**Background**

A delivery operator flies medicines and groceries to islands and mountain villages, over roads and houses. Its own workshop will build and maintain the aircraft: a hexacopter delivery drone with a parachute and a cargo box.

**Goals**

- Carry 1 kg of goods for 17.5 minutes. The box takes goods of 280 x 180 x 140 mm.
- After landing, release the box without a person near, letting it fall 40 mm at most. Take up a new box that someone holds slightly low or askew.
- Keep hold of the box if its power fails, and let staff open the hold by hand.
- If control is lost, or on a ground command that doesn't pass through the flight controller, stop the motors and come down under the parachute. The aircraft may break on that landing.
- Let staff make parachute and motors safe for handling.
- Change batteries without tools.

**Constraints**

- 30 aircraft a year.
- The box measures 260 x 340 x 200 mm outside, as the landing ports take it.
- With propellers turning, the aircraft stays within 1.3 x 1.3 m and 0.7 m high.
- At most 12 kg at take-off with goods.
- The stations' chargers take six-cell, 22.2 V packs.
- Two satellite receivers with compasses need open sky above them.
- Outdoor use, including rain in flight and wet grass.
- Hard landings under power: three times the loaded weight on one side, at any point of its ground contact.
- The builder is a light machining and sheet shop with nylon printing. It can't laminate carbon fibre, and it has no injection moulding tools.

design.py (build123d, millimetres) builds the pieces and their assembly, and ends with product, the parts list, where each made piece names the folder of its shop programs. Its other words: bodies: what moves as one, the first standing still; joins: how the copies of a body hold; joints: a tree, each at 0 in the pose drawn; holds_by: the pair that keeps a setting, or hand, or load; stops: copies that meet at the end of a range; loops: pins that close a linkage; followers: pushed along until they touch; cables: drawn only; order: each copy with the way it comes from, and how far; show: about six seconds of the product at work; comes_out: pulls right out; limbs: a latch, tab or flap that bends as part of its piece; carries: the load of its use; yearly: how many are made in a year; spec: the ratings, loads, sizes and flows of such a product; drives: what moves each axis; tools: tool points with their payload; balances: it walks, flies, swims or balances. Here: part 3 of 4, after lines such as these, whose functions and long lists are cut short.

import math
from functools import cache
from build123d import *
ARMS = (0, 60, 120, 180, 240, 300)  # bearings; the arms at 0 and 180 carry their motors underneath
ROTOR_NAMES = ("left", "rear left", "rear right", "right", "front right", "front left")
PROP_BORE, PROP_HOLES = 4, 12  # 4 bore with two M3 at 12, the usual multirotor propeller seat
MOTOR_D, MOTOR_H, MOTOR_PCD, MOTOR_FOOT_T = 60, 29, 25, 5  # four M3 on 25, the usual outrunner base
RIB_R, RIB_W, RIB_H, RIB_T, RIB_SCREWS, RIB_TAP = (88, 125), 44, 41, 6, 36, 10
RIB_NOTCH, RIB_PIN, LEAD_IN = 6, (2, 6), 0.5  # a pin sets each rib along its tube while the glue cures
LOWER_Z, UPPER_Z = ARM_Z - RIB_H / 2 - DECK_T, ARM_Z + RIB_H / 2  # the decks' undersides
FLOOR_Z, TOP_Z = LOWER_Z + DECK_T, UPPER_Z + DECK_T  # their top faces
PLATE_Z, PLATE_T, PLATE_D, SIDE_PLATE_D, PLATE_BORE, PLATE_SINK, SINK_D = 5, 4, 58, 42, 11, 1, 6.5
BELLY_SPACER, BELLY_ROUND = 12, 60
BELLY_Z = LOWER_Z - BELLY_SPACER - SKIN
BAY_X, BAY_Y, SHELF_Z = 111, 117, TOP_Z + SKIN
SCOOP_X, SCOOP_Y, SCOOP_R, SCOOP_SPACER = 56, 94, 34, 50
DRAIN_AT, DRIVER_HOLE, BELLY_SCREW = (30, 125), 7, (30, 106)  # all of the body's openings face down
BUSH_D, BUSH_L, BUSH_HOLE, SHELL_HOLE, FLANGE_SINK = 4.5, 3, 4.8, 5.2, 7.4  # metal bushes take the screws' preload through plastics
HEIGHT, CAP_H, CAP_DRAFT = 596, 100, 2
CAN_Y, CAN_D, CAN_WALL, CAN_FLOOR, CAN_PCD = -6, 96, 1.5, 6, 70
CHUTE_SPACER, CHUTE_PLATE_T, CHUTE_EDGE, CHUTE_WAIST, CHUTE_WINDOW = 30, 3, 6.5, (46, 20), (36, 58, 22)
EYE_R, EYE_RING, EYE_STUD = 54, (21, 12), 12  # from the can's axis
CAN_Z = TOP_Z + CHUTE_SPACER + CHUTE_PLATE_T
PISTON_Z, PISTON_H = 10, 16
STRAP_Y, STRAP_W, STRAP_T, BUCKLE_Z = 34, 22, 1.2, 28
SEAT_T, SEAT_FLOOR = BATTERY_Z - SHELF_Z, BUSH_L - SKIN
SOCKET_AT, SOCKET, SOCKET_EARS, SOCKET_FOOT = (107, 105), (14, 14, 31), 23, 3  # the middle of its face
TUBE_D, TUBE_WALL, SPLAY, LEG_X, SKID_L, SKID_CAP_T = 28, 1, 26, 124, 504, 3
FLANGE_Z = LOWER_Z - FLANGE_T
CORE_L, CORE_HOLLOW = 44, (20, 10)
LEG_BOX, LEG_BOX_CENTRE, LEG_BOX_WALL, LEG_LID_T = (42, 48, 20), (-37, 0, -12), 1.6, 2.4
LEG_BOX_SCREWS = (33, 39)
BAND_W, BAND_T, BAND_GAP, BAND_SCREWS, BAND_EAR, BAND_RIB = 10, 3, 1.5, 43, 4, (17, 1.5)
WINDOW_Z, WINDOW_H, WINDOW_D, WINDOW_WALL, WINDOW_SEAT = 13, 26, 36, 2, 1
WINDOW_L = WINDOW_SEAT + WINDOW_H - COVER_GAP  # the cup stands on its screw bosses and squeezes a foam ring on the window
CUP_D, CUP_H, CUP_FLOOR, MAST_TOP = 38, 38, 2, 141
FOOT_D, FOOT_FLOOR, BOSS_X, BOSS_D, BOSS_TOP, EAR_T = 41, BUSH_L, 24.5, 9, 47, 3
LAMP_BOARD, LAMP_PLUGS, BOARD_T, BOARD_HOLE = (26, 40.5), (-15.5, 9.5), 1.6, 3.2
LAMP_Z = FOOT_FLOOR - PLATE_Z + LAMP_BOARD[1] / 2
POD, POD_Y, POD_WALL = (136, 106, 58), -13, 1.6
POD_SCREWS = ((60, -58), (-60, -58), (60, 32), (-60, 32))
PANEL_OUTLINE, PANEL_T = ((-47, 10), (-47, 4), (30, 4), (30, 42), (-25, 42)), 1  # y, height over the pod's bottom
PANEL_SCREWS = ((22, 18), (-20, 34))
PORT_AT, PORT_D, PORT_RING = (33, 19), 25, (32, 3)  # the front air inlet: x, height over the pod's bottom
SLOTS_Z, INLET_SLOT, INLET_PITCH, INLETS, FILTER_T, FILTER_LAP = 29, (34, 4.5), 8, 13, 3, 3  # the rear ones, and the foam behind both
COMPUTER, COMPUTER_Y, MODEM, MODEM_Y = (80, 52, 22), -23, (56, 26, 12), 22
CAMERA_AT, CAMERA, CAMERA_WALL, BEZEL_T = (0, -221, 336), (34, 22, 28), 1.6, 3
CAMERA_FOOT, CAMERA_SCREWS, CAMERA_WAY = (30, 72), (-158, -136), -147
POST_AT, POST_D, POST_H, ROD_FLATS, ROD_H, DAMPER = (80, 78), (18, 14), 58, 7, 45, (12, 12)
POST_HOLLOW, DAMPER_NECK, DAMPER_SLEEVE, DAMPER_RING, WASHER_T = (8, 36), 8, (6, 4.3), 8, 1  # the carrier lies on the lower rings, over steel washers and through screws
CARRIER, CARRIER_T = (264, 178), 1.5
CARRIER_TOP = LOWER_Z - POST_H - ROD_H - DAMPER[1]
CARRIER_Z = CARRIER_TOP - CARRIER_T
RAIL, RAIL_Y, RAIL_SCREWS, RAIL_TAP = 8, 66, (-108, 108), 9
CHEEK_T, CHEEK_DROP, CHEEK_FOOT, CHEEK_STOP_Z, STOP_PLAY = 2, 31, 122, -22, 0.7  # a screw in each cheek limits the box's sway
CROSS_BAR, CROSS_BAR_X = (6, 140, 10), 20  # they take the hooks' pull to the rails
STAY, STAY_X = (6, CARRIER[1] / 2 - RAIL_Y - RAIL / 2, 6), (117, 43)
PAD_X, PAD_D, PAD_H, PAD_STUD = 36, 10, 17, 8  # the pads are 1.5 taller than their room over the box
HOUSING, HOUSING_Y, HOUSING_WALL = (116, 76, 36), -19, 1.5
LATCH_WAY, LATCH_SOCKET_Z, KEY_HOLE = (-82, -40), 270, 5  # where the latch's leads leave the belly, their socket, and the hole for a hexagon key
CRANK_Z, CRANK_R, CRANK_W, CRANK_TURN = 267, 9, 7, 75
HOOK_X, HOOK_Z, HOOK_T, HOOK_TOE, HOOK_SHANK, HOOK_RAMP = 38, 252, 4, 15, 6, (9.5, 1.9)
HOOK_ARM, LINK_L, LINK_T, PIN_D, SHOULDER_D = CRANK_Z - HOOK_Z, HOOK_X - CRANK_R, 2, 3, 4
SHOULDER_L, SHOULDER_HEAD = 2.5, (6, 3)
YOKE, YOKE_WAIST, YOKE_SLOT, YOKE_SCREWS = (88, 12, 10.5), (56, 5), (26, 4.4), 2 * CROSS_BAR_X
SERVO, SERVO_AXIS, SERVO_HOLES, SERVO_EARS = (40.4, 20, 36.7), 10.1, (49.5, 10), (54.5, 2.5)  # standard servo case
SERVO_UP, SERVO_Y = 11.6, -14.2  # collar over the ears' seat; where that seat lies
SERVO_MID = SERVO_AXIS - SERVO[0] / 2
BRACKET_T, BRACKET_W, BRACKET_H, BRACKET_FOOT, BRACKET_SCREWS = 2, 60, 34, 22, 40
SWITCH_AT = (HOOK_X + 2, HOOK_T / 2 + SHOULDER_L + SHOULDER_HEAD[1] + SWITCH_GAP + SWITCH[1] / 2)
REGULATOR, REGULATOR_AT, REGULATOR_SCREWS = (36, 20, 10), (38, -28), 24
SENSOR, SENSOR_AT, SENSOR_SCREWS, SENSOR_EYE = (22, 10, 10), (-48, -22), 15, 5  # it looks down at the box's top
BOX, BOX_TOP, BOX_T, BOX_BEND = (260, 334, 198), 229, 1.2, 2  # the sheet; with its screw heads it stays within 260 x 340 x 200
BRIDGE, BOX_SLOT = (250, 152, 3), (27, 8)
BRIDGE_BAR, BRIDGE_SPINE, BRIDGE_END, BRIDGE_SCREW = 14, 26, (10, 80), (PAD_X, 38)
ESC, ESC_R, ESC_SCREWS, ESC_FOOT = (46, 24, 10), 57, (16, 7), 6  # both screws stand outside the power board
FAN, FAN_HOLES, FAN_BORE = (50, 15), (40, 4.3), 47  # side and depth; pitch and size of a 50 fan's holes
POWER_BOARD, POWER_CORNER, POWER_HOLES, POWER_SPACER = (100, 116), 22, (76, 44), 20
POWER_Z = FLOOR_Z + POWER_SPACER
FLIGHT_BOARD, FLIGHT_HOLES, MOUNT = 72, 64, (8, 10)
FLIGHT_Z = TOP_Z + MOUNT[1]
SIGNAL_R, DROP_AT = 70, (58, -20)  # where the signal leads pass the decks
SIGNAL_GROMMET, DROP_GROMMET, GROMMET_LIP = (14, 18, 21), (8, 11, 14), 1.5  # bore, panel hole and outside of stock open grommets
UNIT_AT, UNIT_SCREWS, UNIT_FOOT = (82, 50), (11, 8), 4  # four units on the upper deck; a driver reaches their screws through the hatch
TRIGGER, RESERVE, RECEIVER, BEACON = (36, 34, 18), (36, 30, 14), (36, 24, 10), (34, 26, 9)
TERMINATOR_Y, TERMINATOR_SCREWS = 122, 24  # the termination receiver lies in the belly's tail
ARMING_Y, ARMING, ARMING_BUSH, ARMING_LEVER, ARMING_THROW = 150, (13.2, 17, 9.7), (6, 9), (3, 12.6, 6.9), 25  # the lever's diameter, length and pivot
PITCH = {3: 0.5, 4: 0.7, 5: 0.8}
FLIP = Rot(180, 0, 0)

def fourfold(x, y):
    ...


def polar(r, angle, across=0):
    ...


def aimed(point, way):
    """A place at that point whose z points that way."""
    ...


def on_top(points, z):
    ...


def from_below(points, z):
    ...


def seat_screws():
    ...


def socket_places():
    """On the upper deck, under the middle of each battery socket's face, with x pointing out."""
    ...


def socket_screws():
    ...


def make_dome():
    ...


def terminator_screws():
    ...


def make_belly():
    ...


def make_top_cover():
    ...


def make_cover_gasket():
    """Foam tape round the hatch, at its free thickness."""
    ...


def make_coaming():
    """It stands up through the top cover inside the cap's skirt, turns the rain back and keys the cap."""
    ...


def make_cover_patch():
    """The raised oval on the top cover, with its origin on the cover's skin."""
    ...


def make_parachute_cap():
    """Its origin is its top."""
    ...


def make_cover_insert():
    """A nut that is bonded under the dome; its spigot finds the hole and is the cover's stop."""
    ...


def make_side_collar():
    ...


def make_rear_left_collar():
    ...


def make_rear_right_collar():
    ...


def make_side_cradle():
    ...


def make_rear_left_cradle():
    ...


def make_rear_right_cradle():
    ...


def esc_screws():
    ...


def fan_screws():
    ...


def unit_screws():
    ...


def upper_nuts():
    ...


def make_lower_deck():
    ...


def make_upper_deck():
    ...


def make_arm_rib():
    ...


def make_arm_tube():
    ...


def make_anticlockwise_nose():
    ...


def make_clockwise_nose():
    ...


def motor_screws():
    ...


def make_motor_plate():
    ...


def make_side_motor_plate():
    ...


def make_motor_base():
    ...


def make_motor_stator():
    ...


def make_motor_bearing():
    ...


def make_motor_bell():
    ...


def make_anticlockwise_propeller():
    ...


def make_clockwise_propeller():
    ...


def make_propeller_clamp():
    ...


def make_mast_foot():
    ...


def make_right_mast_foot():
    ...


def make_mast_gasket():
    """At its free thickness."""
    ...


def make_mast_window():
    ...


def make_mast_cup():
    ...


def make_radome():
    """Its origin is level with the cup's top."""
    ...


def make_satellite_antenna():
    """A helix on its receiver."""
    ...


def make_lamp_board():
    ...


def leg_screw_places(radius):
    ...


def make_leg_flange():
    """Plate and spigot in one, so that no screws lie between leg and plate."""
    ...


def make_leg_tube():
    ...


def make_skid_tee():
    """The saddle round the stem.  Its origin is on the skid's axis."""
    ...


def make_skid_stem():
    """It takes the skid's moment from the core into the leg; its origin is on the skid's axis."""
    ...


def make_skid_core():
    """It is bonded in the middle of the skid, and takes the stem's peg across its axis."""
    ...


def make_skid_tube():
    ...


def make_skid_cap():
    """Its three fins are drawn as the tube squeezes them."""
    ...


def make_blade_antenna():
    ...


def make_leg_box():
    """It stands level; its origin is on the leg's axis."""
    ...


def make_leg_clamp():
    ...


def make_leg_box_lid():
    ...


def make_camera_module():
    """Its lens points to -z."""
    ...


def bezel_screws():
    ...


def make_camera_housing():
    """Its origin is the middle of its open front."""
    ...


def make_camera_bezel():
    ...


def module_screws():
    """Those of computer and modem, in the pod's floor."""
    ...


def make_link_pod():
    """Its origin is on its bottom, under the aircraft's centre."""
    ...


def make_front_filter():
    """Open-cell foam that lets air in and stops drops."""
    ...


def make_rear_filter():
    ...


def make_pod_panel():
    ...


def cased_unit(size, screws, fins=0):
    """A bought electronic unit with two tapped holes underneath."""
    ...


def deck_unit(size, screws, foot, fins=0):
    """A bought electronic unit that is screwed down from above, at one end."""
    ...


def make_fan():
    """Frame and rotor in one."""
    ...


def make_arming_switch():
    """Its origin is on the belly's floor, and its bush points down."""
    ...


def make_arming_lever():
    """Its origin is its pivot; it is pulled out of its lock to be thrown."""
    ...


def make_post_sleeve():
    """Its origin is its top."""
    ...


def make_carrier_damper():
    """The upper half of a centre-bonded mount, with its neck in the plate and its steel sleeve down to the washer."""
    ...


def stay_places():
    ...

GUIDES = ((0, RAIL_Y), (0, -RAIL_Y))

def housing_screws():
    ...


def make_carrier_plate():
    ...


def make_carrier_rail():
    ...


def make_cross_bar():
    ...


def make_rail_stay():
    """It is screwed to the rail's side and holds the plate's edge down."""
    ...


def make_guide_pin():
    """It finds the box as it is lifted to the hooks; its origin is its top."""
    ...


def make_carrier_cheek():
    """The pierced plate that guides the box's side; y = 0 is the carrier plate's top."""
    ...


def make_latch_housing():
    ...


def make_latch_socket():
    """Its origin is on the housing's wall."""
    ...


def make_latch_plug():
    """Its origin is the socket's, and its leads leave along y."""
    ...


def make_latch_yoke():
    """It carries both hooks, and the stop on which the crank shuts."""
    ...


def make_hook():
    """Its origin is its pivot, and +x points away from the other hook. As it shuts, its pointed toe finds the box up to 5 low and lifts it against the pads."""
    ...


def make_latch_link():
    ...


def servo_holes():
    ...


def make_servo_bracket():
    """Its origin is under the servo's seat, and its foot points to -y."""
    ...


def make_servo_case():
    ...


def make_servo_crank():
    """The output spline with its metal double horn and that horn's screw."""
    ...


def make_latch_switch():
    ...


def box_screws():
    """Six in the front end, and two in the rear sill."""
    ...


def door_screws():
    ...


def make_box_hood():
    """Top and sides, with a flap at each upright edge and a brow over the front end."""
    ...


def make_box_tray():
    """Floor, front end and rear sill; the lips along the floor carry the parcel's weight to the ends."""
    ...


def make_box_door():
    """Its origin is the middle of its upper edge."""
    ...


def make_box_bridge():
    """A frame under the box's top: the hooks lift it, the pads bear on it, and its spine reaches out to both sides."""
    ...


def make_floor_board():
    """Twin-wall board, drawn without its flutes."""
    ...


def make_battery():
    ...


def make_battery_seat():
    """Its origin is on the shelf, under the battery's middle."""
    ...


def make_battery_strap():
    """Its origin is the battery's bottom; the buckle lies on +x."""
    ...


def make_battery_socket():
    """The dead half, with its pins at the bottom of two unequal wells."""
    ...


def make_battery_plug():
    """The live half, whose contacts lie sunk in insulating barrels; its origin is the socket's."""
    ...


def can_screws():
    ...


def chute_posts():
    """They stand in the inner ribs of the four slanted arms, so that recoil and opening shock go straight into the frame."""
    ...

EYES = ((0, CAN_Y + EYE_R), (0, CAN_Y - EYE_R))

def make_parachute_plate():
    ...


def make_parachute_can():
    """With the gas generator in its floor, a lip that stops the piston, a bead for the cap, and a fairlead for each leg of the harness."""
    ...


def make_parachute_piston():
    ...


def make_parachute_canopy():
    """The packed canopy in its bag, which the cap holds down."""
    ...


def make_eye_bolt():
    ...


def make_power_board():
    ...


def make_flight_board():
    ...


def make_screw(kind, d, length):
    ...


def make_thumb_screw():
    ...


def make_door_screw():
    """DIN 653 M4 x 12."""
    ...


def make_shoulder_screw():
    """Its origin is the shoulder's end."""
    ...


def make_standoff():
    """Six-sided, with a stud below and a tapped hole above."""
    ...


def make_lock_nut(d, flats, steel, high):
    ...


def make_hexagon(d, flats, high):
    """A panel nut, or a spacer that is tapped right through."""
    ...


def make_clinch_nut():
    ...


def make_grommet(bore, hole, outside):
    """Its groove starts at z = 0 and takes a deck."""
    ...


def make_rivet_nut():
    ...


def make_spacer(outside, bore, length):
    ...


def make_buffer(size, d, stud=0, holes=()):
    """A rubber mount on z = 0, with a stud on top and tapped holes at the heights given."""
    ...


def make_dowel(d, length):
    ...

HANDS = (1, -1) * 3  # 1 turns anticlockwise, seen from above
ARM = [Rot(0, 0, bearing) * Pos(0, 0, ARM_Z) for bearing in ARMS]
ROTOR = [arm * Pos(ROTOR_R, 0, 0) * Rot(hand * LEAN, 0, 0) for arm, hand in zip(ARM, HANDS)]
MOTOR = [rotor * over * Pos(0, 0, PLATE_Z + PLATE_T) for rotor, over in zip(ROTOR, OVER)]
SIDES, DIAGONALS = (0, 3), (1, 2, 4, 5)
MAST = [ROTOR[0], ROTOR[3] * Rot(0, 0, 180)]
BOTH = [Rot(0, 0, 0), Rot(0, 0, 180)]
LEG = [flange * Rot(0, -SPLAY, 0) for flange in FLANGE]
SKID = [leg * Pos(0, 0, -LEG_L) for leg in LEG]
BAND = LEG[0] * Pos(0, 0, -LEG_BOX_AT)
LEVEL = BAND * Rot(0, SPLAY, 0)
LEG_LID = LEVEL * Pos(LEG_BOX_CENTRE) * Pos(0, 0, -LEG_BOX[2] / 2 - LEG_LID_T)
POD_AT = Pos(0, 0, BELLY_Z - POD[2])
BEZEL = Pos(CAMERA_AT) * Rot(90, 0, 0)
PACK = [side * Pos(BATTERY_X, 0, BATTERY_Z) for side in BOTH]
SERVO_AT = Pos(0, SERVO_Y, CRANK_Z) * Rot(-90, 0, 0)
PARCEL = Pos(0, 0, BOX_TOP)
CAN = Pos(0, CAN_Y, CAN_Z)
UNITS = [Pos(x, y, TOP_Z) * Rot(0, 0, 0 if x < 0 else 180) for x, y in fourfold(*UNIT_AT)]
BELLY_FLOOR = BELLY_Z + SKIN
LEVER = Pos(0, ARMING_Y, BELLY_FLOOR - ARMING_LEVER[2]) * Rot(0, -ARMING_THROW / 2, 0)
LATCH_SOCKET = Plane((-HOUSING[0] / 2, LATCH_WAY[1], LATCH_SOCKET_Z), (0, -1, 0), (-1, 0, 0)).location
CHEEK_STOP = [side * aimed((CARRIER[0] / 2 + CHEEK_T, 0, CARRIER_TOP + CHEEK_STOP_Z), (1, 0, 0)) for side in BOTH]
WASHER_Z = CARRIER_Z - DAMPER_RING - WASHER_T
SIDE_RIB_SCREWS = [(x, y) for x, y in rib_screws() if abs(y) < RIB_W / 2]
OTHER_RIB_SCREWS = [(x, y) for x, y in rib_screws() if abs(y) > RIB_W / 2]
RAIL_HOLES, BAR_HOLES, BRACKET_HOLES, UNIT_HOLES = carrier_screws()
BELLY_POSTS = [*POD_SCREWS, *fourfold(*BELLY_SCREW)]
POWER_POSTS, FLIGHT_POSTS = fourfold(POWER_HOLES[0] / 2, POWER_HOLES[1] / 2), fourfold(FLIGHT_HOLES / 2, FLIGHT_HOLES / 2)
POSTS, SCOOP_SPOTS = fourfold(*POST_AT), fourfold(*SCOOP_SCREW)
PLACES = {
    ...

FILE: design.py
    "Mast screw, thread lock": [MOTOR[k] * place for k in SIDES for place in from_below(motor_screws(), -PLATE_T - FOOT_FLOOR)],
    "Screw bush": [MOTOR[k] * place for k in SIDES for place in on_top(motor_screws(), -PLATE_T - BUSH_L)] + on_top(seat_screws(), TOP_Z) + on_top(POD_SCREWS, BELLY_FLOOR - BUSH_L),
    "Mast foot": MAST[:1],
    "Right mast foot": MAST[1:],
    "Mast window": [mast * Pos(0, 0, WINDOW_Z - WINDOW_SEAT) for mast in MAST],
    "Mast gasket": [mast * Pos(0, 0, WINDOW_Z - WINDOW_SEAT + WINDOW_L) for mast in MAST],
    "Mast cup": MAST,
    "Radome": [mast * Pos(0, 0, WINDOW_Z + WINDOW_H + CUP_H) for mast in MAST],
    "Satellite antenna": [mast * Pos(0, 0, WINDOW_Z + WINDOW_H + CUP_FLOOR) for mast in MAST],
    "Lamp board": [ROTOR[k] * Pos(0, 0, LAMP_Z) * Plane.YZ.offset(-BOARD_T / 2).location for k in SIDES],
    "Cup screw": [mast * Pos(side * BOSS_X, 0, BOSS_TOP + EAR_T) for mast in MAST for side in (1, -1)],
    "Rib screw, thread lock": from_below(OTHER_RIB_SCREWS, LOWER_Z) + on_top([spot for spot in OTHER_RIB_SCREWS if spot not in chute_posts()] + fourfold(RIB_R[0], RIB_SCREWS / 2), TOP_Z),
    "Speed controller": [Rot(0, 0, bearing) * Pos(ESC_R, 0, FLOOR_Z) for bearing in ARMS],
    "Controller screw, thread lock": on_top(esc_screws(), FLOOR_Z + ESC_FOOT),
    "Power board": [Pos(0, 0, POWER_Z)],
    "Power spacer": on_top(POWER_POSTS, FLOOR_Z),
    "Spacer screw, thread lock": from_below(POWER_POSTS, LOWER_Z) + on_top(POWER_POSTS, POWER_Z + BOARD_T) + from_below(SCOOP_SPOTS, UPPER_Z),
    "Flight board": [Pos(0, 0, FLIGHT_Z)],
    "Flight damper": on_top(FLIGHT_POSTS, TOP_Z),
    "Damper screw, thread lock": from_below(FLIGHT_POSTS, UPPER_Z) + on_top(FLIGHT_POSTS, FLIGHT_Z + BOARD_T),
    "Parachute trigger": [UNITS[0]],
    "Reserve battery": [UNITS[1]],
    "Identification beacon": [UNITS[2]],
    "Radio receiver": [UNITS[3]],
    "Unit screw, nylon patch": on_top(unit_screws(), TOP_Z + UNIT_FOOT),
    "Termination receiver": [Pos(0, TERMINATOR_Y, BELLY_FLOOR)],
    "Arming switch": [Pos(0, ARMING_Y, BELLY_FLOOR)],
    "Arming lever": [LEVER],
    "Switch nut": from_below([(0, ARMING_Y)], BELLY_Z),
    "Clinch nut": from_below(upper_nuts(), UPPER_Z) + from_below(esc_screws(), LOWER_Z) + on_top(fan_screws(), FLOOR_Z) + CHEEK_STOP,
    "Signal grommet": on_top([polar(SIGNAL_R, bearing) for bearing in ARMS], UPPER_Z),
    "Drop grommet": on_top([DROP_AT], LOWER_Z) + on_top([LATCH_WAY], BELLY_Z) + on_top(fourfold(*DROP_AT)[:2], UPPER_Z),
    "Parachute standoff": on_top(chute_posts(), TOP_Z),
    "Parachute plate": [Pos(0, 0, CAN_Z - CHUTE_PLATE_T)],
    "Parachute screw, thread lock": [CAN * place for place in from_below(can_screws(), -CHUTE_PLATE_T)],
    "Standoff screw, thread lock": on_top(chute_posts(), CAN_Z),
    "Parachute can": [CAN],
    "Parachute piston": [CAN * Pos(0, 0, PISTON_Z)],
    "Parachute canopy": [CAN * Pos(0, 0, PISTON_Z + PISTON_H)],
    "Parachute cap": [Pos(0, 0, HEIGHT)],
    "Harness eye": on_top(EYES, CAN_Z),
    "Eye nut": from_below(EYES, CAN_Z - CHUTE_PLATE_T),
    "Battery seat": [pack * Pos(0, 0, -SEAT_T) for pack in PACK],
    "Seat screw, nylon patch": on_top(seat_screws()[:4], SHELF_Z + SEAT_FLOOR),
    "Wing screw, nylon patch": on_top(seat_screws()[4:], SHELF_Z + SEAT_FLOOR),
    "Battery": PACK,
    "Battery strap": [pack * Pos(0, side * STRAP_Y, 0) for pack in PACK for side in (1, -1)],
    "Battery socket": socket_places(),
    "Socket screw, thread lock": on_top(socket_screws(), TOP_Z + SOCKET_FOOT),
    "Battery plug": socket_places(),
    "Leg flange": LEG,
    "Flange screw, thread lock": from_below(SIDE_RIB_SCREWS, FLANGE_Z),
    "Leg tube": LEG,
    "Leg screw, thread lock": [leg * place for leg in LEG for place in leg_screw_places(TUBE_D / 2)],
    "Skid tee": SKID,
    "Skid stem": SKID,
    "Skid core": [skid * Rot(90, 0, 0) for skid in SKID],
    "Skid tube": SKID,
    "Skid cap": [skid * aimed((0, end * SKID_L / 2, 0), (0, end, 0)) for skid in SKID for end in (1, -1)],
    "Blade antenna": LEG,
    "Leg box": [LEVEL],
    "Leg clamp": [BAND],
    "Clamp screw": [BAND * aimed((BAND_GAP / 2 + BAND_EAR, side * BAND_SCREWS / 2, 0), (1, 0, 0)) for side in (1, -1)],
    "Leg box lid": [LEG_LID],
    "Camera module": [LEG_LID * Pos(0, 0, LEG_LID_T), BEZEL * FLIP],
    "Lid screw": [LEG_LID * place for place in from_below(fourfold(LEG_BOX_SCREWS[0] / 2, LEG_BOX_SCREWS[1] / 2), 0)] + [BEZEL * place for place in on_top(bezel_screws(), BEZEL_T)],
    "Camera housing": [Pos(CAMERA_AT)],
    "Camera bezel": [BEZEL],
    "Camera screw": on_top([(0, y) for y in CAMERA_SCREWS], BELLY_FLOOR),
    "Link pod": [POD_AT],
    "Pod panel": [POD_AT * Plane.YZ.offset(x).location for x in (POD[0] / 2, -POD[0] / 2 - PANEL_T)],
    "Panel screw": [POD_AT * aimed((side * (POD[0] / 2 + PANEL_T), y, z), (side, 0, 0)) for side in (1, -1) for y, z in PANEL_SCREWS],
    "Video computer": [POD_AT * Pos(0, COMPUTER_Y, POD_WALL)],
    "Modem": [POD_AT * Pos(0, MODEM_Y, POD_WALL)],
    "Module screw, nylon patch": [POD_AT * place for place in from_below(module_screws(), 0)] + from_below(terminator_screws(), BELLY_Z) + from_below(UNIT_HOLES, CARRIER_Z),
    "Front filter": [POD_AT * Pos(PORT_AT[0], POD_Y - POD[1] / 2 + POD_WALL, PORT_AT[1]) * Rot(-90, 0, 0)],
    "Rear filter": [POD_AT * Pos(0, POD_Y + POD[1] / 2 - POD_WALL, SLOTS_Z) * Rot(90, 0, 0)],
    "Pod fan": [Pos(0, 0, LOWER_Z - FAN[1])],
    "Belly spacer": on_top(BELLY_POSTS, BELLY_FLOOR),
    "Deck screw, nylon patch": on_top(BELLY_POSTS, FLOOR_Z),
    "Belly screw, nylon patch": from_below(fourfold(*BELLY_SCREW), BELLY_Z),
    "Pod screw, nylon patch": from_below(POD_SCREWS, BELLY_FLOOR - BUSH_L),
    "Fan screw": from_below(fan_screws(), LOWER_Z - FAN[1]),
    "Post sleeve": on_top(POSTS, LOWER_Z),
    "Post rod": on_top(POSTS, CARRIER_TOP + DAMPER[1]),
    "Post screw, thread lock": on_top(POSTS, FLOOR_Z),
    "Carrier damper": on_top(POSTS, CARRIER_TOP),
    "Damper ring": on_top(POSTS, WASHER_Z + WASHER_T),
    "Damper washer": on_top(POSTS, WASHER_Z),
    "Carrier screw, thread lock": from_below(POSTS, WASHER_Z),
    "Carrier plate": [Pos(0, 0, CARRIER_Z)],
    "Carrier rail": [side * Pos(0, RAIL_Y, CARRIER_TOP + RAIL / 2) for side in BOTH],
    "Rail screw, thread lock": from_below(RAIL_HOLES, CARRIER_Z),
    "Cross bar": on_top([(CROSS_BAR_X, 0), (-CROSS_BAR_X, 0)], CARRIER_Z - CROSS_BAR[2] / 2),
    "Bar screw, thread lock": from_below(BAR_HOLES, CARRIER_Z - CROSS_BAR[2]),
    "Carrier cheek": [side * Pos(0, 0, CARRIER_TOP) * Plane.YZ.offset(CARRIER[0] / 2).location for side in BOTH],
    "Cheek screw, thread lock": [side * aimed((CARRIER[0] / 2 + CHEEK_T, y, CARRIER_TOP + RAIL / 2), (1, 0, 0)) for side in BOTH for y in (RAIL_Y, -RAIL_Y)],
    "Sway screw, nylon patch": [Pos(side * (BOX[0] / 2 + STOP_PLAY + 8), 0, CARRIER_TOP + CHEEK_STOP_Z) * Rot(0, side * 90, 0) for side in (1, -1)],
    "Rail stay": on_top(stay_places(), CARRIER_TOP + STAY[2] / 2),
    "Stay screw, thread lock": [aimed((x, math.copysign(CARRIER[1] / 2, y), CARRIER_TOP + STAY[2] / 2), (0, y, 0)) for x, y in stay_places()],
    "Box pad": on_top(fourfold(PAD_X, RAIL_Y), CARRIER_Z - PAD_H),
    "Guide pin": on_top(GUIDES, CARRIER_Z),
    "Guide screw": on_top(GUIDES, CARRIER_TOP + RAIL),
    "Latch yoke": [Pos(0, 0, CARRIER_TOP)],
    "Hook": [side * Pos(HOOK_X, HOOK_T / 2, HOOK_Z) * Rot(90, 0, 0) for side in BOTH],
    "Hook pin": [aimed((side * HOOK_X, -YOKE[1] / 2, HOOK_Z), (0, 1, 0)) for side in (1, -1)],
    "Latch link": [Pos(side * (CRANK_R + LINK_L / 2), (HOOK_T + SHOULDER_L - LINK_T) / 2, CRANK_Z) * Rot(-90, 0, 0) for side in (1, -1)],
    "Link screw, thread lock": [aimed((x, HOOK_T / 2, CRANK_Z), (0, 1, 0)) for x in (CRANK_R, -CRANK_R, HOOK_X, -HOOK_X)],
    "Servo bracket": [Pos(SERVO_MID, SERVO_Y, CARRIER_TOP)],
    "Servo case": [SERVO_AT],
    "Servo crank": [SERVO_AT],
    "Servo screw": [SERVO_AT * place for place in on_top(servo_holes(), SERVO_EARS[1])],
    "Latch switch": on_top([SWITCH_AT], CARRIER_TOP),
    "Latch screw, thread lock": from_below([SWITCH_AT], CARRIER_Z),
    "Servo regulator": [Pos(*REGULATOR_AT, CARRIER_TOP) * Rot(0, 0, 90)],
    "Box sensor": [Pos(*SENSOR_AT, CARRIER_TOP) * Rot(0, 0, 90)],
    "Bracket screw": from_below(BRACKET_HOLES, CARRIER_Z),
    "Bracket nut": on_top(BRACKET_HOLES, CARRIER_TOP + BRACKET_T) + [SERVO_AT * place for place in from_below(servo_holes(), -BRACKET_T)],
    "Latch housing": [Pos(0, HOUSING_Y, CARRIER_TOP)],
    "Housing screw": from_below(housing_screws(), CARRIER_Z),
    "Latch socket": [LATCH_SOCKET],
    "Socket nut": [LATCH_SOCKET * Pos(0, 0, -HOUSING_WALL) * FLIP],
    "Latch plug": [LATCH_SOCKET],
    "Box hood": [PARCEL],
    "Box tray": [PARCEL],
    "Box bridge": [PARCEL * Pos(0, 0, -BOX_T - BRIDGE[2])],
    "Bridge screw, thread lock": on_top(fourfold(*BRIDGE_SCREW), BOX_TOP),
    "Floor board": [PARCEL * Pos(0, 0, BOX_T - BOX[2])],
    "Box nut": [PARCEL * place * Pos(0, 0, -BOX_T - 1) for place in box_screws() + door_screws()],
    "Box door": [PARCEL * Plane.XZ.offset(-BOX[1] / 2).location],
    "Door screw, nylon patch": [PARCEL * place for place in door_screws()],
    "Box screw, thread lock": [PARCEL * place for place in box_screws()],
}


def placed(name, piece):
    return [place * piece for place in PLACES[name]]


if __name__ == "__main__":
    assembly = Compound(children=[
        *placed("Lower deck", make_lower_deck()),  # Lower deck
        *placed("Upper deck", make_upper_deck()),  # Upper deck
        *placed("Dome", make_dome()),  # Dome
        *placed("Belly", make_belly()),  # Belly
        *placed("Top cover", make_top_cover()),  # Top cover
        *placed("Cover patch", make_cover_patch()),  # Cover patch
        *placed("Cover gasket", make_cover_gasket()),  # Cover gasket
        *placed("Coaming", make_coaming()),  # Coaming
        *placed("Cover insert", make_cover_insert()),  # Cover insert
        *placed("Thumb screw", make_thumb_screw()),  # Thumb screw
        *placed("Dome spacer", make_spacer(6, 3, SCOOP_SPACER)),  # Dome spacer
        *placed("Arm tube", make_arm_tube()),  # Arm tube
        *placed("Arm rib", make_arm_rib()),  # Arm rib
        *placed("Rib pin", make_dowel(*RIB_PIN)),  # Rib pin
        *placed("Side collar", make_side_collar()),  # Side collar
        *placed("Rear left collar", make_rear_left_collar()),  # Rear left collar
        *placed("Rear right collar", make_rear_right_collar()),  # Rear right collar
        *placed("Side cradle", make_side_cradle()),  # Side cradle
        *placed("Rear left cradle", make_rear_left_cradle()),  # Rear left cradle
        *placed("Rear right cradle", make_rear_right_cradle()),  # Rear right cradle
        *placed("Anticlockwise nose", make_anticlockwise_nose()),  # Anticlockwise nose
        *placed("Clockwise nose", make_clockwise_nose()),  # Clockwise nose
        *placed("Motor plate", make_motor_plate()),  # Motor plate
        *placed("Side motor plate", make_side_motor_plate()),  # Side motor plate
        *placed("Motor base", make_motor_base()),  # Motor base
        *placed("Motor stator", make_motor_stator()),  # Motor stator
        *placed("Motor bearing", make_motor_bearing()),  # Motor bearing

        *placed("Motor bell", make_motor_bell()),  # Motor bell
        *placed("Anticlockwise propeller", make_anticlockwise_propeller()),  # Anticlockwise propeller
        *placed("Clockwise propeller", make_clockwise_propeller()),  # Clockwise propeller
        *placed("Propeller clamp", make_propeller_clamp()),  # Propeller clamp
        *placed("Propeller screw, thread lock", make_screw("button", 3, 12)),  # Propeller screw, thread lock
        *placed("Motor screw, thread lock", make_screw("button", 3, 8)),  # Motor screw, thread lock
        *placed("Mast screw, thread lock", make_screw("flange", 3, 12)),  # Mast screw, thread lock
        *placed("Screw bush", make_spacer(BUSH_D, 3.2, BUSH_L)),  # Screw bush
        *placed("Mast foot", make_mast_foot()),  # Mast foot
        *placed("Right mast foot", make_right_mast_foot()),  # Right mast foot
        *placed("Mast window", make_mast_window()),  # Mast window
        *placed("Mast gasket", make_mast_gasket()),  # Mast gasket
        *placed("Mast cup", make_mast_cup()),  # Mast cup
        *placed("Radome", make_radome()),  # Radome
        *placed("Satellite antenna", make_satellite_antenna()),  # Satellite antenna
        *placed("Lamp board", make_lamp_board()),  # Lamp board
        *placed("Cup screw", make_screw("pan", 2.9, 9.5)),  # Cup screw
        *placed("Rib screw, thread lock", make_screw("button", 3, 8)),  # Rib screw, thread lock
        *placed("Speed controller", deck_unit(ESC, ESC_SCREWS, ESC_FOOT, 5)),  # Speed controller
        *placed("Controller screw, thread lock", make_screw("button", 3, 10)),  # Controller screw, thread lock
        *placed("Power board", make_power_board()),  # Power board
        *placed("Power spacer", make_spacer(6, 3, POWER_SPACER)),  # Power spacer
        *placed("Spacer screw, thread lock", make_screw("button", 3, 8)),  # Spacer screw, thread lock
        *placed("Flight board", make_flight_board()),  # Flight board
        *placed("Flight damper", make_buffer(MOUNT, 3, holes=(0, MOUNT[1]))),  # Flight damper
        *placed("Damper screw, thread lock", make_screw("button", 3, 5)),  # Damper screw, thread lock
        *placed("Parachute trigger", deck_unit(TRIGGER, UNIT_SCREWS, UNIT_FOOT)),  # Parachute trigger
        *placed("Reserve battery", deck_unit(RESERVE, UNIT_SCREWS, UNIT_FOOT)),  # Reserve battery
        *placed("Identification beacon", deck_unit(BEACON, UNIT_SCREWS, UNIT_FOOT)),  # Identification beacon
        *placed("Radio receiver", deck_unit(RECEIVER, UNIT_SCREWS, UNIT_FOOT)),  # Radio receiver
        *placed("Unit screw, nylon patch", make_screw("button", 3, 8)),  # Unit screw, nylon patch
        *placed("Termination receiver", cased_unit(RECEIVER, TERMINATOR_SCREWS)),  # Termination receiver
        *placed("Arming switch", make_arming_switch()),  # Arming switch
        *placed("Arming lever", make_arming_lever()),  # Arming lever
        *placed("Switch nut", make_hexagon(ARMING_BUSH[0], 8, 2)),  # Switch nut
        *placed("Clinch nut", make_clinch_nut()),  # Clinch nut
        *placed("Signal grommet", make_grommet(*SIGNAL_GROMMET)),  # Signal grommet
        *placed("Drop grommet", make_grommet(*DROP_GROMMET)),  # Drop grommet
        *placed("Parachute standoff", make_standoff()),  # Parachute standoff
        *placed("Standoff screw, thread lock", make_screw("button", 3, 8)),  # Standoff screw, thread lock
        *placed("Parachute plate", make_parachute_plate()),  # Parachute plate
        *placed("Parachute screw, thread lock", make_screw("button", 4, 8)),  # Parachute screw, thread lock
        *placed("Parachute can", make_parachute_can()),  # Parachute can
        *placed("Parachute piston", make_parachute_piston()),  # Parachute piston
        *placed("Parachute canopy", make_parachute_canopy()),  # Parachute canopy
        *placed("Parachute cap", make_parachute_cap()),  # Parachute cap
        *placed("Harness eye", make_eye_bolt()),  # Harness eye
        *placed("Eye nut", make_lock_nut(5, 8, 4.7, 6.2)),  # Eye nut
        *placed("Battery seat", make_battery_seat()),  # Battery seat
        *placed("Seat screw, nylon patch", make_screw("flange", 3, 10)),  # Seat screw, nylon patch
        *placed("Wing screw, nylon patch", make_screw("flange", 3, 8)),  # Wing screw, nylon patch
        *placed("Battery", make_battery()),  # Battery
        *placed("Battery strap", make_battery_strap()),  # Battery strap
        *placed("Battery socket", make_battery_socket()),  # Battery socket
        *placed("Socket screw, thread lock", make_screw("button", 3, 8)),  # Socket screw, thread lock
        *placed("Battery plug", make_battery_plug()),  # Battery plug
        *placed("Leg flange", make_leg_flange()),  # Leg flange
        *placed("Flange screw, thread lock", make_screw("button", 3, 16)),  # Flange screw, thread lock
        *placed("Leg tube", make_leg_tube()),  # Leg tube
        *placed("Leg screw, thread lock", make_screw("button", 4, 8)),  # Leg screw, thread lock
        *placed("Skid tee", make_skid_tee()),  # Skid tee
        *placed("Skid stem", make_skid_stem()),  # Skid stem
        *placed("Skid core", make_skid_core()),  # Skid core
        *placed("Skid tube", make_skid_tube()),  # Skid tube
        *placed("Skid cap", make_skid_cap()),  # Skid cap
        *placed("Blade antenna", make_blade_antenna()),  # Blade antenna
        *placed("Leg box", make_leg_box()),  # Leg box
        *placed("Leg clamp", make_leg_clamp()),  # Leg clamp
        *placed("Clamp screw", make_screw("pan", 2.9, 13)),  # Clamp screw
        *placed("Leg box lid", make_leg_box_lid()),  # Leg box lid
        *placed("Camera module", make_camera_module()),  # Camera module
        *placed("Lid screw", make_screw("pan", 2.2, 9.5)),  # Lid screw
        *placed("Camera housing", make_camera_housing()),  # Camera housing
        *placed("Camera bezel", make_camera_bezel()),  # Camera bezel
        *placed("Camera screw", make_screw("pan", 2.9, 9.5)),  # Camera screw
        *placed("Link pod", make_link_pod()),  # Link pod
        *placed("Pod panel", make_pod_panel()),  # Pod panel
        *placed("Panel screw", make_screw("pan", 2.9, 9.5)),  # Panel screw
        *placed("Video computer", cased_unit(COMPUTER, COMPUTER[0] - 12, 9)),  # Video computer
        *placed("Modem", cased_unit(MODEM, MODEM[0] - 12)),  # Modem
        *placed("Module screw, nylon patch", make_screw("button", 3, 6)),  # Module screw, nylon patch
        *placed("Front filter", make_front_filter()),  # Front filter
        *placed("Rear filter", make_rear_filter()),  # Rear filter
        *placed("Pod fan", make_fan()),  # Pod fan
        *placed("Fan screw", make_screw("flange", 3, 20)),  # Fan screw
        *placed("Belly spacer", make_spacer(8, 3, BELLY_SPACER)),  # Belly spacer
        *placed("Deck screw, nylon patch", make_screw("button", 3, 6)),  # Deck screw, nylon patch
        *placed("Belly screw, nylon patch", make_screw("flange", 3, 6)),  # Belly screw, nylon patch
        *placed("Pod screw, nylon patch", make_screw("flange", 3, 8)),  # Pod screw, nylon patch
        *placed("Post sleeve", make_post_sleeve()),  # Post sleeve
        *placed("Post rod", make_hexagon(4, ROD_FLATS, ROD_H)),  # Post rod
        *placed("Post screw, thread lock", make_screw("cap", 4, 70)),  # Post screw, thread lock
        *placed("Carrier damper", make_carrier_damper()),  # Carrier damper
        *placed("Damper ring", make_spacer(DAMPER[0], DAMPER_SLEEVE[0], DAMPER_RING)),  # Damper ring
        *placed("Damper washer", make_spacer(DAMPER[0], 4.3, WASHER_T)),  # Damper washer
        *placed("Carrier screw, thread lock", make_screw("button", 4, 30)),  # Carrier screw, thread lock
        *placed("Carrier plate", make_carrier_plate()),  # Carrier plate
        *placed("Carrier rail", make_carrier_rail()),  # Carrier rail
        *placed("Rail screw, thread lock", make_screw("button", 3, 8)),  # Rail screw, thread lock
        *placed("Cross bar", make_cross_bar()),  # Cross bar
        *placed("Bar screw, thread lock", make_screw("button", 3, 16)),  # Bar screw, thread lock
        *placed("Carrier cheek", make_carrier_cheek()),  # Carrier cheek
        *placed("Cheek screw, thread lock", make_screw("button", 4, 10)),  # Cheek screw, thread lock
        *placed("Sway screw, nylon patch", make_screw("cap", 3, 8)),  # Sway screw, nylon patch
        *placed("Rail stay", make_rail_stay()),  # Rail stay
        *placed("Stay screw, thread lock", make_screw("button", 3, 25)),  # Stay screw, thread lock
        *placed("Box pad", make_buffer((PAD_D, PAD_H), 3, PAD_STUD)),  # Box pad
        *placed("Guide pin", make_guide_pin()),  # Guide pin
        *placed("Guide screw", make_screw("button", 3, 16)),  # Guide screw
        *placed("Latch yoke", make_latch_yoke()),  # Latch yoke
        *placed("Hook", make_hook()),  # Hook
        *placed("Hook pin", make_dowel(PIN_D, YOKE[1])),  # Hook pin
        *placed("Latch link", make_latch_link()),  # Latch link
        *placed("Link screw, thread lock", make_shoulder_screw()),  # Link screw, thread lock
        *placed("Servo bracket", make_servo_bracket()),  # Servo bracket
        *placed("Servo case", make_servo_case()),  # Servo case
        *placed("Servo crank", make_servo_crank()),  # Servo crank
        *placed("Servo screw", make_screw("button", 3, 10)),  # Servo screw
        *placed("Bracket screw", make_screw("button", 3, 8)),  # Bracket screw
        *placed("Bracket nut", make_lock_nut(3, 5.5, 2.4, 4)),  # Bracket nut
        *placed("Latch switch", make_latch_switch()),  # Latch switch
        *placed("Latch screw, thread lock", make_screw("button", 3, 6)),  # Latch screw, thread lock
        *placed("Servo regulator", cased_unit(REGULATOR, REGULATOR_SCREWS, 3)),  # Servo regulator
        *placed("Box sensor", cased_unit(SENSOR, SENSOR_SCREWS)),  # Box sensor
        *placed("Latch housing", make_latch_housing()),  # Latch housing
        *placed("Housing screw", make_screw("pan", 2.9, 9.5)),  # Housing screw
        *placed("Latch socket", make_latch_socket()),  # Latch socket
        *placed("Socket nut", make_hexagon(8, 10, 2.5)),  # Socket nut
        *placed("Latch plug", make_latch_plug()),  # Latch plug
        *placed("Box hood", make_box_hood()),  # Box hood
        *placed("Box tray", make_box_tray()),  # Box tray
        *placed("Box door", make_box_door()),  # Box door
        *placed("Door screw, nylon patch", make_door_screw()),  # Door screw, nylon patch
        *placed("Box bridge", make_box_bridge()),  # Box bridge
        *placed("Bridge screw, thread lock", make_screw("button", 3, 5)),  # Bridge screw, thread lock
        *placed("Floor board", make_floor_board()),  # Floor board
        *placed("Box nut", make_rivet_nut()),  # Box nut
        *placed("Box screw, thread lock", make_screw("button", 4, 12)),  # Box screw, thread lock
    ])


# ---- The product


def copies(name, *numbers):
    """The names of that piece's copies: all of them, or those numbered."""
    return [f"{name}-{n}" for n in numbers or range(1, len(PLACES[name]) + 1)]


def span(name, first, last):
    return copies(name, *range(first, last + 1))


def spot(place, x=0, y=0, z=0):
    return [round(v, 2) for v in (place * Pos(x, y, z)).position]


def way(place, x=0, y=0, z=1):
    return [round(v, 5) for v in (place * Pos(x, y, z)).position - place.position]


def made(name, material, finish, **more):
    return {name: {"folder": name.lower().replace(" ", "_"), "material": material, "finish": finish, **more}}


def unit(name, material, finish, grams, threads=()):
    return {"bought": name, "material": material, "finish": finish, "grams": grams, **({"threads": list(threads)} if threads else {})}


def thread(d, x, y, start, end, male=False, pitch=None):
    return {"male": male, "d": d, "pitch": pitch or PITCH[d], "from": [x, y, start], "to": [x, y, end]}


def cased(name, material, finish, grams, screws):
    return unit(name, material, finish, grams, [thread(3, side * screws / 2, 0, 0, 6) for side in (1, -1)])


def flanged(length, lock):
    return unit(f"flanged button screw ISO 7380-2 M3 x {length}, stainless, with {lock}", STEEL, STEEL, round(0.3 + 0.045 * length, 2), [thread(3, 0, 0, 0, -length, True)])


def screws(standard, finish, *names):
    return {name: {"bought": standard, "finish": finish} for name in names}


CARBON, BLACK, GREY, ANODISED = "#232428 paint", "black plastic", "#7d8590 paint", "black anodised"
STEEL, FOAM = "stainless steel", "black foam"
MOTOR_UNIT = "brushless outrunner motor 5208, 420 KV, 22.2 V 35 A 780 W, shaft 4"
CHUTE_UNIT = "pyrotechnic parachute actuator with canopy and harness, 12 kg class"
SWITCH_UNIT = "toggle switch M6, on-on, 3PDT, 3 A, sealed, with locking lever"
MOUNT_UNIT = "centre-bonded rubber mount 12, in two halves, for M4 and a hole of 8"
SERVO_UNIT = "hobby servo standard 60 g, digital, 180 deg, 2 N m, with potentiometer and metal horn"
ALU, HARD_ALU = "aluminium 6061-T6", "aluminium 7075-T6"

PIECES = {
    **made("Dome", "PC", CARBON), **made("Belly", "PC", CARBON), **made("Top cover", "PC", CARBON),
    **made("Cover patch", "PA12", CARBON), **made("Parachute cap", "PA12", "black paint"), **made("Coaming", "PA12", BLACK),
    **made("Mast gasket", "foam", FOAM), **made("Front filter", "foam", FOAM), **made("Rear filter", "foam", FOAM),
    **made("Side collar", "PA12", CARBON), **made("Rear left collar", "PA12", CARBON), **made("Rear right collar", "PA12", CARBON),
    **made("Anticlockwise nose", "PA12", CARBON), **made("Clockwise nose", "PA12", CARBON), **made("Skid tee", "PA12", CARBON),
    **made("Mast foot", "PA12", BLACK), **made("Right mast foot", "PA12", BLACK), **made("Mast cup", "PA12", BLACK), **made("Radome", "PA12", "#45484d paint"), **made("Mast window", "acrylic", "clear"),
    **made("Battery seat", "PA12", BLACK), **made("Leg box", "PA12", BLACK), **made("Leg clamp", "PA12", BLACK), **made("Leg box lid", "PA12", BLACK),
    **made("Camera housing", "PA12", BLACK), **made("Camera bezel", "PA12", BLACK), **made("Link pod", "PA12", BLACK), **made("Latch housing", "PA12", GREY),
    **made("Lower deck", ALU, ANODISED), **made("Upper deck", ALU, ANODISED), **made("Arm rib", ALU, ANODISED), **made("Parachute plate", HARD_ALU, ANODISED),
    **made("Motor plate", HARD_ALU, ANODISED), **made("Side motor plate", HARD_ALU, ANODISED), **made("Leg flange", HARD_ALU, ANODISED),
    **made("Skid stem", HARD_ALU, ANODISED), **made("Skid core", ALU, ANODISED),
    **made("Cover insert", ALU, "aluminium"), **made("Post sleeve", ALU, ANODISED), **made("Pod panel", ALU, "#4a4b4e anodised"),
    **made("Carrier plate", ALU, "#7d8590 anodised"), **made("Carrier rail", ALU, "#7d8590 anodised"), **made("Carrier cheek", ALU, "#7d8590 anodised"),
    **made("Rail stay", ALU, "#7d8590 anodised"), **made("Cross bar", ALU, "#7d8590 anodised"), **made("Guide pin", ALU, ANODISED),
    **made("Latch yoke", ALU, "#7d8590 anodised"), **made("Servo bracket", "aluminium 5052-H32", "#7d8590 anodised"),
    **made("Hook", "stainless steel 304", STEEL), **made("Latch link", "phosphor bronze", "bronze"),
    **made("Box hood", "PP", "white plastic"), **made("Box tray", "PP", "white plastic"), **made("Box bridge", ALU, "aluminium"),
    **made("Power board", "FR4", "green"), **made("Flight board", "FR4", "green"), **made("Lamp board", "FR4", "green"),
    **made("Side cradle", "PA12", CARBON), **made("Rear left cradle", "PA12", CARBON), **made("Rear right cradle", "PA12", CARBON), **made("Box door", "PP", "white plastic"),
    "Arm tube": unit("carbon fibre tube, octagonal 25 x 36 x 1, cut to 267 and drilled", "carbon fibre", CARBON, 41),
    "Leg tube": unit("carbon fibre tube 28 x 26, cut to 344.3 and drilled", "carbon fibre", CARBON, 45),
    "Skid tube": unit("carbon fibre tube 28 x 26, cut to 504 and drilled", "carbon fibre", CARBON, 66),
    "Skid cap": unit("finned tube end plug for round tube 28 x 1", "LDPE", BLACK, 3.5),
    "Motor base": unit(MOTOR_UNIT, "aluminium 7075", "copper", 22, [thread(3, x, y, 0, MOTOR_FOOT_T) for x, y in motor_screws()]),
    "Motor stator": unit(MOTOR_UNIT, "copper on silicon steel", "copper", 72),
    "Motor bearing": unit(MOTOR_UNIT, "bearing steel", "steel", 1.2),
    "Motor bell": unit(MOTOR_UNIT, "aluminium and steel", ANODISED, 52, [thread(3, side * PROP_HOLES / 2, 0, MOTOR_H, MOTOR_H - 6) for side in (1, -1)]),
    "Anticlockwise propeller": unit("carbon propeller 15 x 5 inch, anticlockwise", "carbon fibre", "#38393d paint", 22),
    "Clockwise propeller": unit("carbon propeller 15 x 5 inch, clockwise", "carbon fibre", "#38393d paint", 22),
    "Propeller clamp": unit("propeller cover plate, two M3 at 12", "aluminium", "aluminium", 1),
    "Speed controller": unit("brushless speed controller 6S 25 V 40 A, sensorless, on a heat spreader", "aluminium", ANODISED, 26),
    "Battery": unit("lithium polymer battery 6S 22.2 V 12 Ah, cased, with protection and thermistor", "lithium polymer", BLACK, 1620),
    "Battery plug": unit("anti-spark battery plug, two poles, keyed, shrouded female contacts 6, 120 A", "PA6", BLACK, 20),
    "Battery socket": unit("flanged battery socket, two poles, keyed, sunk male contacts 6, 120 A, with solder cups", "PA6", BLACK, 16),
    "Battery strap": unit("hook-and-loop cinch strap 22 x 400 with buckle", "fabric", "#2c2d33 fabric", 8),
    "Parachute can": unit(CHUTE_UNIT, "aluminium", ANODISED, 260, [thread(4, x, y, 0, CAN_FLOOR + 1) for x, y in can_screws()]),
    "Parachute piston": unit(CHUTE_UNIT, "PA6", "grey plastic", 35),
    "Parachute canopy": unit(CHUTE_UNIT, "nylon", "#e8641e plastic", 390),
    "Parachute trigger": unit("parachute trigger unit with inertial sensor, command input, ready output and motor-stop output, 7.4 V", "aluminium", "#b02820 anodised", 35),
    "Reserve battery": unit("lithium polymer reserve pack 7.4 V 0.35 Ah, in a hard case, with protection, thermistor and balancing charger for 5 V 0.4 A", "ABS", "#2850a0 plastic", 29),
    "Termination receiver": cased("flight termination receiver, 920 MHz, 7.4 V 0.2 W", "ABS", "#b02820 plastic", 14, TERMINATOR_SCREWS),
    "Arming switch": unit(SWITCH_UNIT, "brass", "nickel plated", 5.8, [thread(ARMING_BUSH[0], 0, 0, 0, -ARMING_BUSH[1], True, 0.75)]),
    "Arming lever": unit(SWITCH_UNIT, "brass", "chrome", 0.9),
    "Switch nut": unit("panel nut M6 x 0.75, 8 across flats", "brass", "nickel plated", 0.5, [thread(ARMING_BUSH[0], 0, 0, 0, 2, pitch=0.75)]),
    "Radio receiver": unit("2.4 GHz control receiver, 5 V 0.5 W", "ABS", BLACK, 12),
    "Identification beacon": unit("remote identification beacon, 5 V 0.5 W", "ABS", "white plastic", 11),
    "Video computer": cased("video computer module, 12 to 28 V 10 W, with heat sink", "aluminium", "aluminium", 85, COMPUTER[0] - 12),
    "Modem": cased("LTE modem, USB, 5 V 3 W", "aluminium", "aluminium", 28, MODEM[0] - 12),
    "Pod fan": unit("axial fan 50 x 50 x 15, 24 V 2 W, 29 m3/h", "PBT", BLACK, 30),
    "Camera module": unit("USB camera module 20 x 20 with M12 lens, 5 V 1 W", "ABS", BLACK, 10),
    "Satellite antenna": unit("helical GNSS antenna with receiver and compass, 5 V 0.5 W", "ABS", "white plastic", 28),
    "Blade antenna": unit("LTE blade antenna, adhesive mount", "ABS", "#55565a plastic", 14),
    "Servo case": unit(SERVO_UNIT, "PA6", BLACK, 57),
    "Servo crank": unit(SERVO_UNIT, "aluminium", "aluminium", 4, [thread(3, side * CRANK_R, 0, HOOK_T / 2 - SERVO_Y, -HOOK_T / 2 - SERVO_Y) for side in (1, -1)]),
    "Latch switch": unit("inductive proximity switch 8 x 8 x 25, side face, range 2 mm, 5 V", "PBT", BLACK, 4, [thread(3, 0, 0, 0, 6)]),
    "Servo regulator": cased("step-down regulator module, 12 to 28 V in, 5 V 5 A out, potted", "aluminium", ANODISED, 16, REGULATOR_SCREWS),
    "Box sensor": cased("reflective optical sensor with background suppression, set to 19 mm, 5 V", "PBT", BLACK, 4, SENSOR_SCREWS),
    "Latch socket": unit("circular panel socket M8, six poles, keyed, 2 A", "brass", "nickel plated", 5, [thread(8, 0, 0, 2.5, 9.5, True, 1), thread(8, 0, 0, 0, -7, True, 1)]),
    "Socket nut": unit("panel nut M8 x 1, 10 across flats", "brass", "nickel plated", 0.8, [thread(8, 0, 0, 0, 2.5, pitch=1)]),
    "Latch plug": unit("angled circular plug M8, six poles, keyed, 2 A", "PA6", BLACK, 8, [thread(8, 0, 0, 3.5, 9.5, pitch=1)]),
    "Floor board": unit("twin-wall polypropylene board 4 mm, 700 g/m2, cut to 250 x 322", "PP", "white plastic", 56),
    "Cover gasket": unit("self-adhesive closed-cell EPDM foam tape 5 x 1, cut to length", "foam", FOAM, 0.6),
    "Harness eye": unit("eye bolt M5 x 12, stainless A2", STEEL, STEEL, 10, [thread(5, 0, 0, 0, -EYE_STUD, True)]),
    "Dome spacer": unit("aluminium round spacer M3 x 50, threaded, outside 6", "aluminium", "aluminium", 3, [thread(3, 0, 0, 0, SCOOP_SPACER)]),
    "Power spacer": unit("aluminium round spacer M3 x 20, threaded, outside 6", "aluminium", "aluminium", 1.2, [thread(3, 0, 0, 0, POWER_SPACER)]),
    "Parachute standoff": unit("aluminium hexagon standoff M3 x 30, stud and tapped hole, 5.5 across flats", "aluminium", "aluminium", 2.1, [thread(3, 0, 0, 0, -6, True), thread(3, 0, 0, CHUTE_SPACER, CHUTE_SPACER - 8)]),
    "Screw bush": unit("stainless round spacer 3.2 x 4.5 x 3, plain", STEEL, STEEL, 0.2),
    "Belly spacer": unit("aluminium round spacer M3 x 12, threaded, outside 8", "aluminium", "aluminium", 1.4, [thread(3, 0, 0, 0, BELLY_SPACER)]),
    "Post rod": unit("aluminium hexagon spacer M4 x 45, threaded, 7 across flats", "aluminium", ANODISED, 3.9, [thread(4, 0, 0, 0, ROD_H)]),
    "Flight damper": unit("silicone buffer mount 8 x 10 M3, two tapped holes", "silicone on steel", "#2a8fa8 rubber", 1.2, [thread(3, 0, 0, 0, 4), thread(3, 0, 0, MOUNT[1], MOUNT[1] - 4)]),
    "Carrier damper": unit(MOUNT_UNIT, "rubber on steel", "black rubber", 3.6),
    "Damper ring": unit(MOUNT_UNIT, "rubber", "black rubber", 0.8),
    "Damper washer": unit("large washer ISO 7093 M4, 12 x 1, stainless", STEEL, STEEL, 0.8),
    "Box pad": unit("rubber buffer 10 x 17 with stud M3 x 8", "rubber", "black rubber", 2.1, [thread(3, 0, 0, PAD_H, PAD_H + PAD_STUD, True)]),
    "Signal grommet": unit("open rubber grommet, bore 14, for a hole of 18 in 1.5 sheet", "rubber", "black rubber", 0.9),
    "Drop grommet": unit("open rubber grommet, bore 8, for a hole of 11 in 1.5 sheet", "rubber", "black rubber", 0.4),
    "Thumb screw": unit("knurled thumb screw M3 x 8, head 7.5, stainless, with nylon patch", STEEL, STEEL, 2, [thread(3, 0, 0, 0, -8, True)]),
    "Link screw, thread lock": unit("shoulder screw 4 x 2.5, M3 x 4, stainless", STEEL, STEEL, 1.1, [thread(3, 0, 0, 0, -HOOK_T, True)]),
    "Door screw, nylon patch": unit("knurled thumb screw DIN 653 M4 x 12, aluminium, with nylon patch", "aluminium", "aluminium", 2.3, [thread(4, 0, 0, 0, -12, True)]),
    "Mast screw, thread lock": flanged(12, "thread lock"), "Seat screw, nylon patch": flanged(10, "nylon patch"), "Wing screw, nylon patch": flanged(8, "nylon patch"), "Pod screw, nylon patch": flanged(8, "nylon patch"),
    "Belly screw, nylon patch": flanged(6, "nylon patch"), "Fan screw": flanged(20, "nylon patch"),
    "Box nut": unit("blind rivet nut M4, flat head, sheet 0.5-3, steel", "zinc steel", "zinc steel", 1.38, [thread(4, 0, 0, -5.5, -10)]),
    "Clinch nut": {"bought": "CLINCH M3"}, "Hook pin": {"bought": "ISO2338 3x12", "finish": STEEL}, "Rib pin": {"bought": "ISO2338 2x6", "finish": STEEL},
    **screws("ISO7040 M5", STEEL, "Eye nut"), **screws("ISO10511 M3", STEEL, "Bracket nut"), **screws("ISO7380 M3x16", STEEL, "Guide screw", "Flange screw, thread lock", "Bar screw, thread lock"),
    **screws("ISO7380 M3x5", STEEL, "Damper screw, thread lock", "Bridge screw, thread lock"),
    **screws("ISO7380 M3x6", STEEL, "Deck screw, nylon patch", "Module screw, nylon patch", "Latch screw, thread lock"),
    **screws("ISO7380 M3x8", STEEL, "Motor screw, thread lock", "Rib screw, thread lock", "Spacer screw, thread lock", "Rail screw, thread lock", "Standoff screw, thread lock", "Bracket screw", "Unit screw, nylon patch", "Socket screw, thread lock"),
    **screws("ISO7380 M3x10", STEEL, "Controller screw, thread lock", "Servo screw"),
    **screws("ISO7380 M3x12", STEEL, "Propeller screw, thread lock"),
    **screws("ISO7380 M3x25", "black stainless steel", "Stay screw, thread lock"), **screws("ISO4762 M3x8", "black stainless steel", "Sway screw, nylon patch"),
    **screws("ISO7380 M4x30", STEEL, "Carrier screw, thread lock"),
    **screws("ISO7380 M4x8", STEEL, "Parachute screw, thread lock", "Leg screw, thread lock"),
    **screws("ISO7380 M4x12", STEEL, "Box screw, thread lock"), **screws("ISO7380 M4x10", "black stainless steel", "Cheek screw, thread lock"),
    **screws("ISO4762 M4x70", STEEL, "Post screw, thread lock"),
    **screws("TAPPING 2.2x9.5", STEEL, "Lid screw"),
    **screws("TAPPING 2.9x9.5", STEEL, "Cup screw", "Camera screw", "Housing screw", "Panel screw"),
    **screws("TAPPING 2.9x13", STEEL, "Clamp screw"),
}

# One name for each arm, in the order of ARMS
COLLARS = ["Side collar-1", "Rear left collar-1", "Rear right collar-1", "Side collar-2", "Rear left collar-2", "Rear right collar-2"]
CRADLES = [collar.replace("collar", "cradle") for collar in COLLARS]
PLATES = ["Side motor plate-1", "Motor plate-1", "Motor plate-2", "Side motor plate-2", "Motor plate-3", "Motor plate-4"]
NOSES = [f"{'Anticlockwise' if hand > 0 else 'Clockwise'} nose-{k // 2 + 1}" for k, hand in enumerate(HANDS)]
PROPELLERS = [nose.replace("nose", "propeller") for nose in NOSES]
FEET = ["Mast foot-1", "Right mast foot-1"]
UPPER_NUTS, ESC_NUTS, FAN_NUTS, CHEEK_NUTS = (span("Clinch nut", *ends) for ends in ((1, 16), (17, 28), (29, 32), (33, 34)))
ROTORS = [f"{name} rotor" for name in ROTOR_NAMES]
PARCEL_COPIES = [copy for name in ("Box hood", "Box tray", "Box door", "Box bridge", "Bridge screw, thread lock", "Floor board", "Box nut", "Box screw, thread lock", "Door screw, nylon patch") for copy in copies(name)]
RISE, SINK = (0, 0, 1), (0, 0, -1)


def put(what, towards=None, travel=30, **more):
    return {"put": [what] if isinstance(what, str) else what, **({"from": list(towards), "travel": travel} if towards else {}), **more}


def drive_in(name, *numbers, travel=15):
    """Steps that bring those screws in along their own axes."""
    steps = {}
    for copy in copies(name, *numbers):
        steps.setdefault(tuple(way(PLACES[name][int(copy.rpartition("-")[2]) - 1])), []).append(copy)
    return [put(batch, axis, travel) for axis, batch in steps.items()]


def group(name, steps, towards, travel, **more):
    return [{"group": name, "steps": steps}, put(f"@{name}", towards, travel, **more)]


def mast_steps(n):
    up = way(MAST[n - 1])
    return [
        put(FEET[n - 1], up, 40), put(span("Screw bush", 4 * n - 3, 4 * n), up, 70), *drive_in("Mast screw, thread lock", *range(4 * n - 3, 4 * n + 1), travel=70),
        put(f"Lamp board-{n}", up, 60), put(f"Mast window-{n}", up, 45), put(f"Mast gasket-{n}", up, 20), put(f"Mast cup-{n}", up, 20), *drive_in("Cup screw", 2 * n - 1, 2 * n),
        put(f"Satellite antenna-{n}", up, 45), put(f"Radome-{n}", up, 75),
    ]


def arm_steps(k):
    """An arm is built and wired on the bench, and goes on the deck whole."""
    inward, out, aside, axis, n = way(ARM[k], -1, 0, 0), way(ARM[k], 1, 0, 0), way(ARM[k], 0, 1, 0), way(MOTOR[k]), k + 1
    motor = [f"Motor base-{n}", f"Motor stator-{n}", f"Motor bell-{n}", *copies("Motor bearing", 2 * n - 1, 2 * n)]
    fixing = mast_steps(SIDES.index(k) + 1) if k in SIDES else drive_in("Motor screw, thread lock", *range(4 * DIAGONALS.index(k) + 1, 4 * DIAGONALS.index(k) + 5))
    return group(f"arm {n}", [
        put(f"Arm tube-{n}"), put(f"Arm rib-{2 * n}", inward, 55), put(f"Arm rib-{2 * n - 1}", inward, 20), put(copies("Rib pin", 2 * n - 1, 2 * n), aside, 15),
        put(NOSES[k], out, 50), put(PLATES[k], out, 55), put(motor, axis, 30), *fixing,
    ], RISE, 60)


def propeller_steps(k):
    axis = way(MOTOR[k])
    return [put(PROPELLERS[k], axis, 20), put(f"Propeller clamp-{k + 1}", axis, 15), *drive_in("Propeller screw, thread lock", 2 * k + 1, 2 * k + 2)]


def leg_steps(n):
    leg = LEG[n - 1]
    up, pair = way(leg), (2 * n - 1, 2 * n)
    skid = [
        put(f"Skid tube-{n}"), put(f"Skid core-{n}", (0, 1, 0), SKID_L / 2 + CORE_L), put(f"Skid tee-{n}", up, 15), put(f"Skid stem-{n}", up, 45),
        *drive_in("Skid cap", *pair, travel=20), put(f"Leg tube-{n}", up, 50), put(f"Blade antenna-{n}", way(leg, -1, 0, 0), 25),
    ]
    return [
        put(f"Leg flange-{n}", SINK, 25), *drive_in("Flange screw, thread lock", *range(4 * n - 3, 4 * n + 1), travel=25),
        *group(f"leg {n}", skid, way(leg, z=-1), 50), *drive_in("Leg screw, thread lock", *pair),
    ]


# Service: with the arming switch at safe, the cap pulls off the can by hand and leaves the canopy packed; the top cover comes off by its thumb screws.
# The hatch then shows the screws of the four deck units and of the parachute, which lifts out and bares the flight board.
# Without battery plugs, seats and scoop screws the dome lifts off, with no lead on it; power board and speed controllers lie under the upper deck.
# A controller comes out by two screws and its own two leads; an arm by its rib screws, which a driver reaches through the belly.
# A motor's bullets pull out through the nose. Legs, carrier, pod and fan come off from below.
ORDER = [
    put("Lower deck-1"), put(ESC_NUTS, SINK, 10), put(FAN_NUTS, RISE, 10), put("Drop grommet-1", RISE, 10),
    put(copies("Power spacer"), RISE), *drive_in("Spacer screw, thread lock", 1, 2, 3, 4),
    put("Power board-1", RISE), *drive_in("Spacer screw, thread lock", 5, 6, 7, 8),
    *[put(f"Speed controller-{k + 1}", way(arm, 1, 0, 0), 40) for k, arm in enumerate(ARM)], *drive_in("Controller screw, thread lock"),
    *[step for k in DIAGONALS for step in arm_steps(k)], *drive_in("Rib screw, thread lock", *range(1, 17)),
    put(copies("Belly spacer"), SINK, 20), *drive_in("Deck screw, nylon patch"),
    *group("belly", [
        put("Belly-1"), *[put(cradle, way(arm, 1, 0, 0), 30) for cradle, arm in zip(CRADLES, ARM)], put("Drop grommet-2", RISE, 10),
        *group("front camera", [put("Camera bezel-1"), put("Camera module-2", (0, 1, 0), 15), put("Camera housing-1", (0, 1, 0), 25), *drive_in("Lid screw", 5, 6, 7, 8)], SINK, 30),
        *drive_in("Camera screw"),
        put("Termination receiver-1", RISE), *drive_in("Module screw, nylon patch", 5, 6),
        put(["Arming switch-1", "Arming lever-1"], path=[[0, 0, ARMING_BUSH[1]], way(LEVER, z=15)]), put("Switch nut-1", path=[[0, 0, -ARMING_BUSH[1]], way(LEVER, z=-15)]),
    ], SINK, 40),
    *drive_in("Belly screw, nylon patch"), put("Pod fan-1", SINK, 20), *drive_in("Fan screw", travel=25),
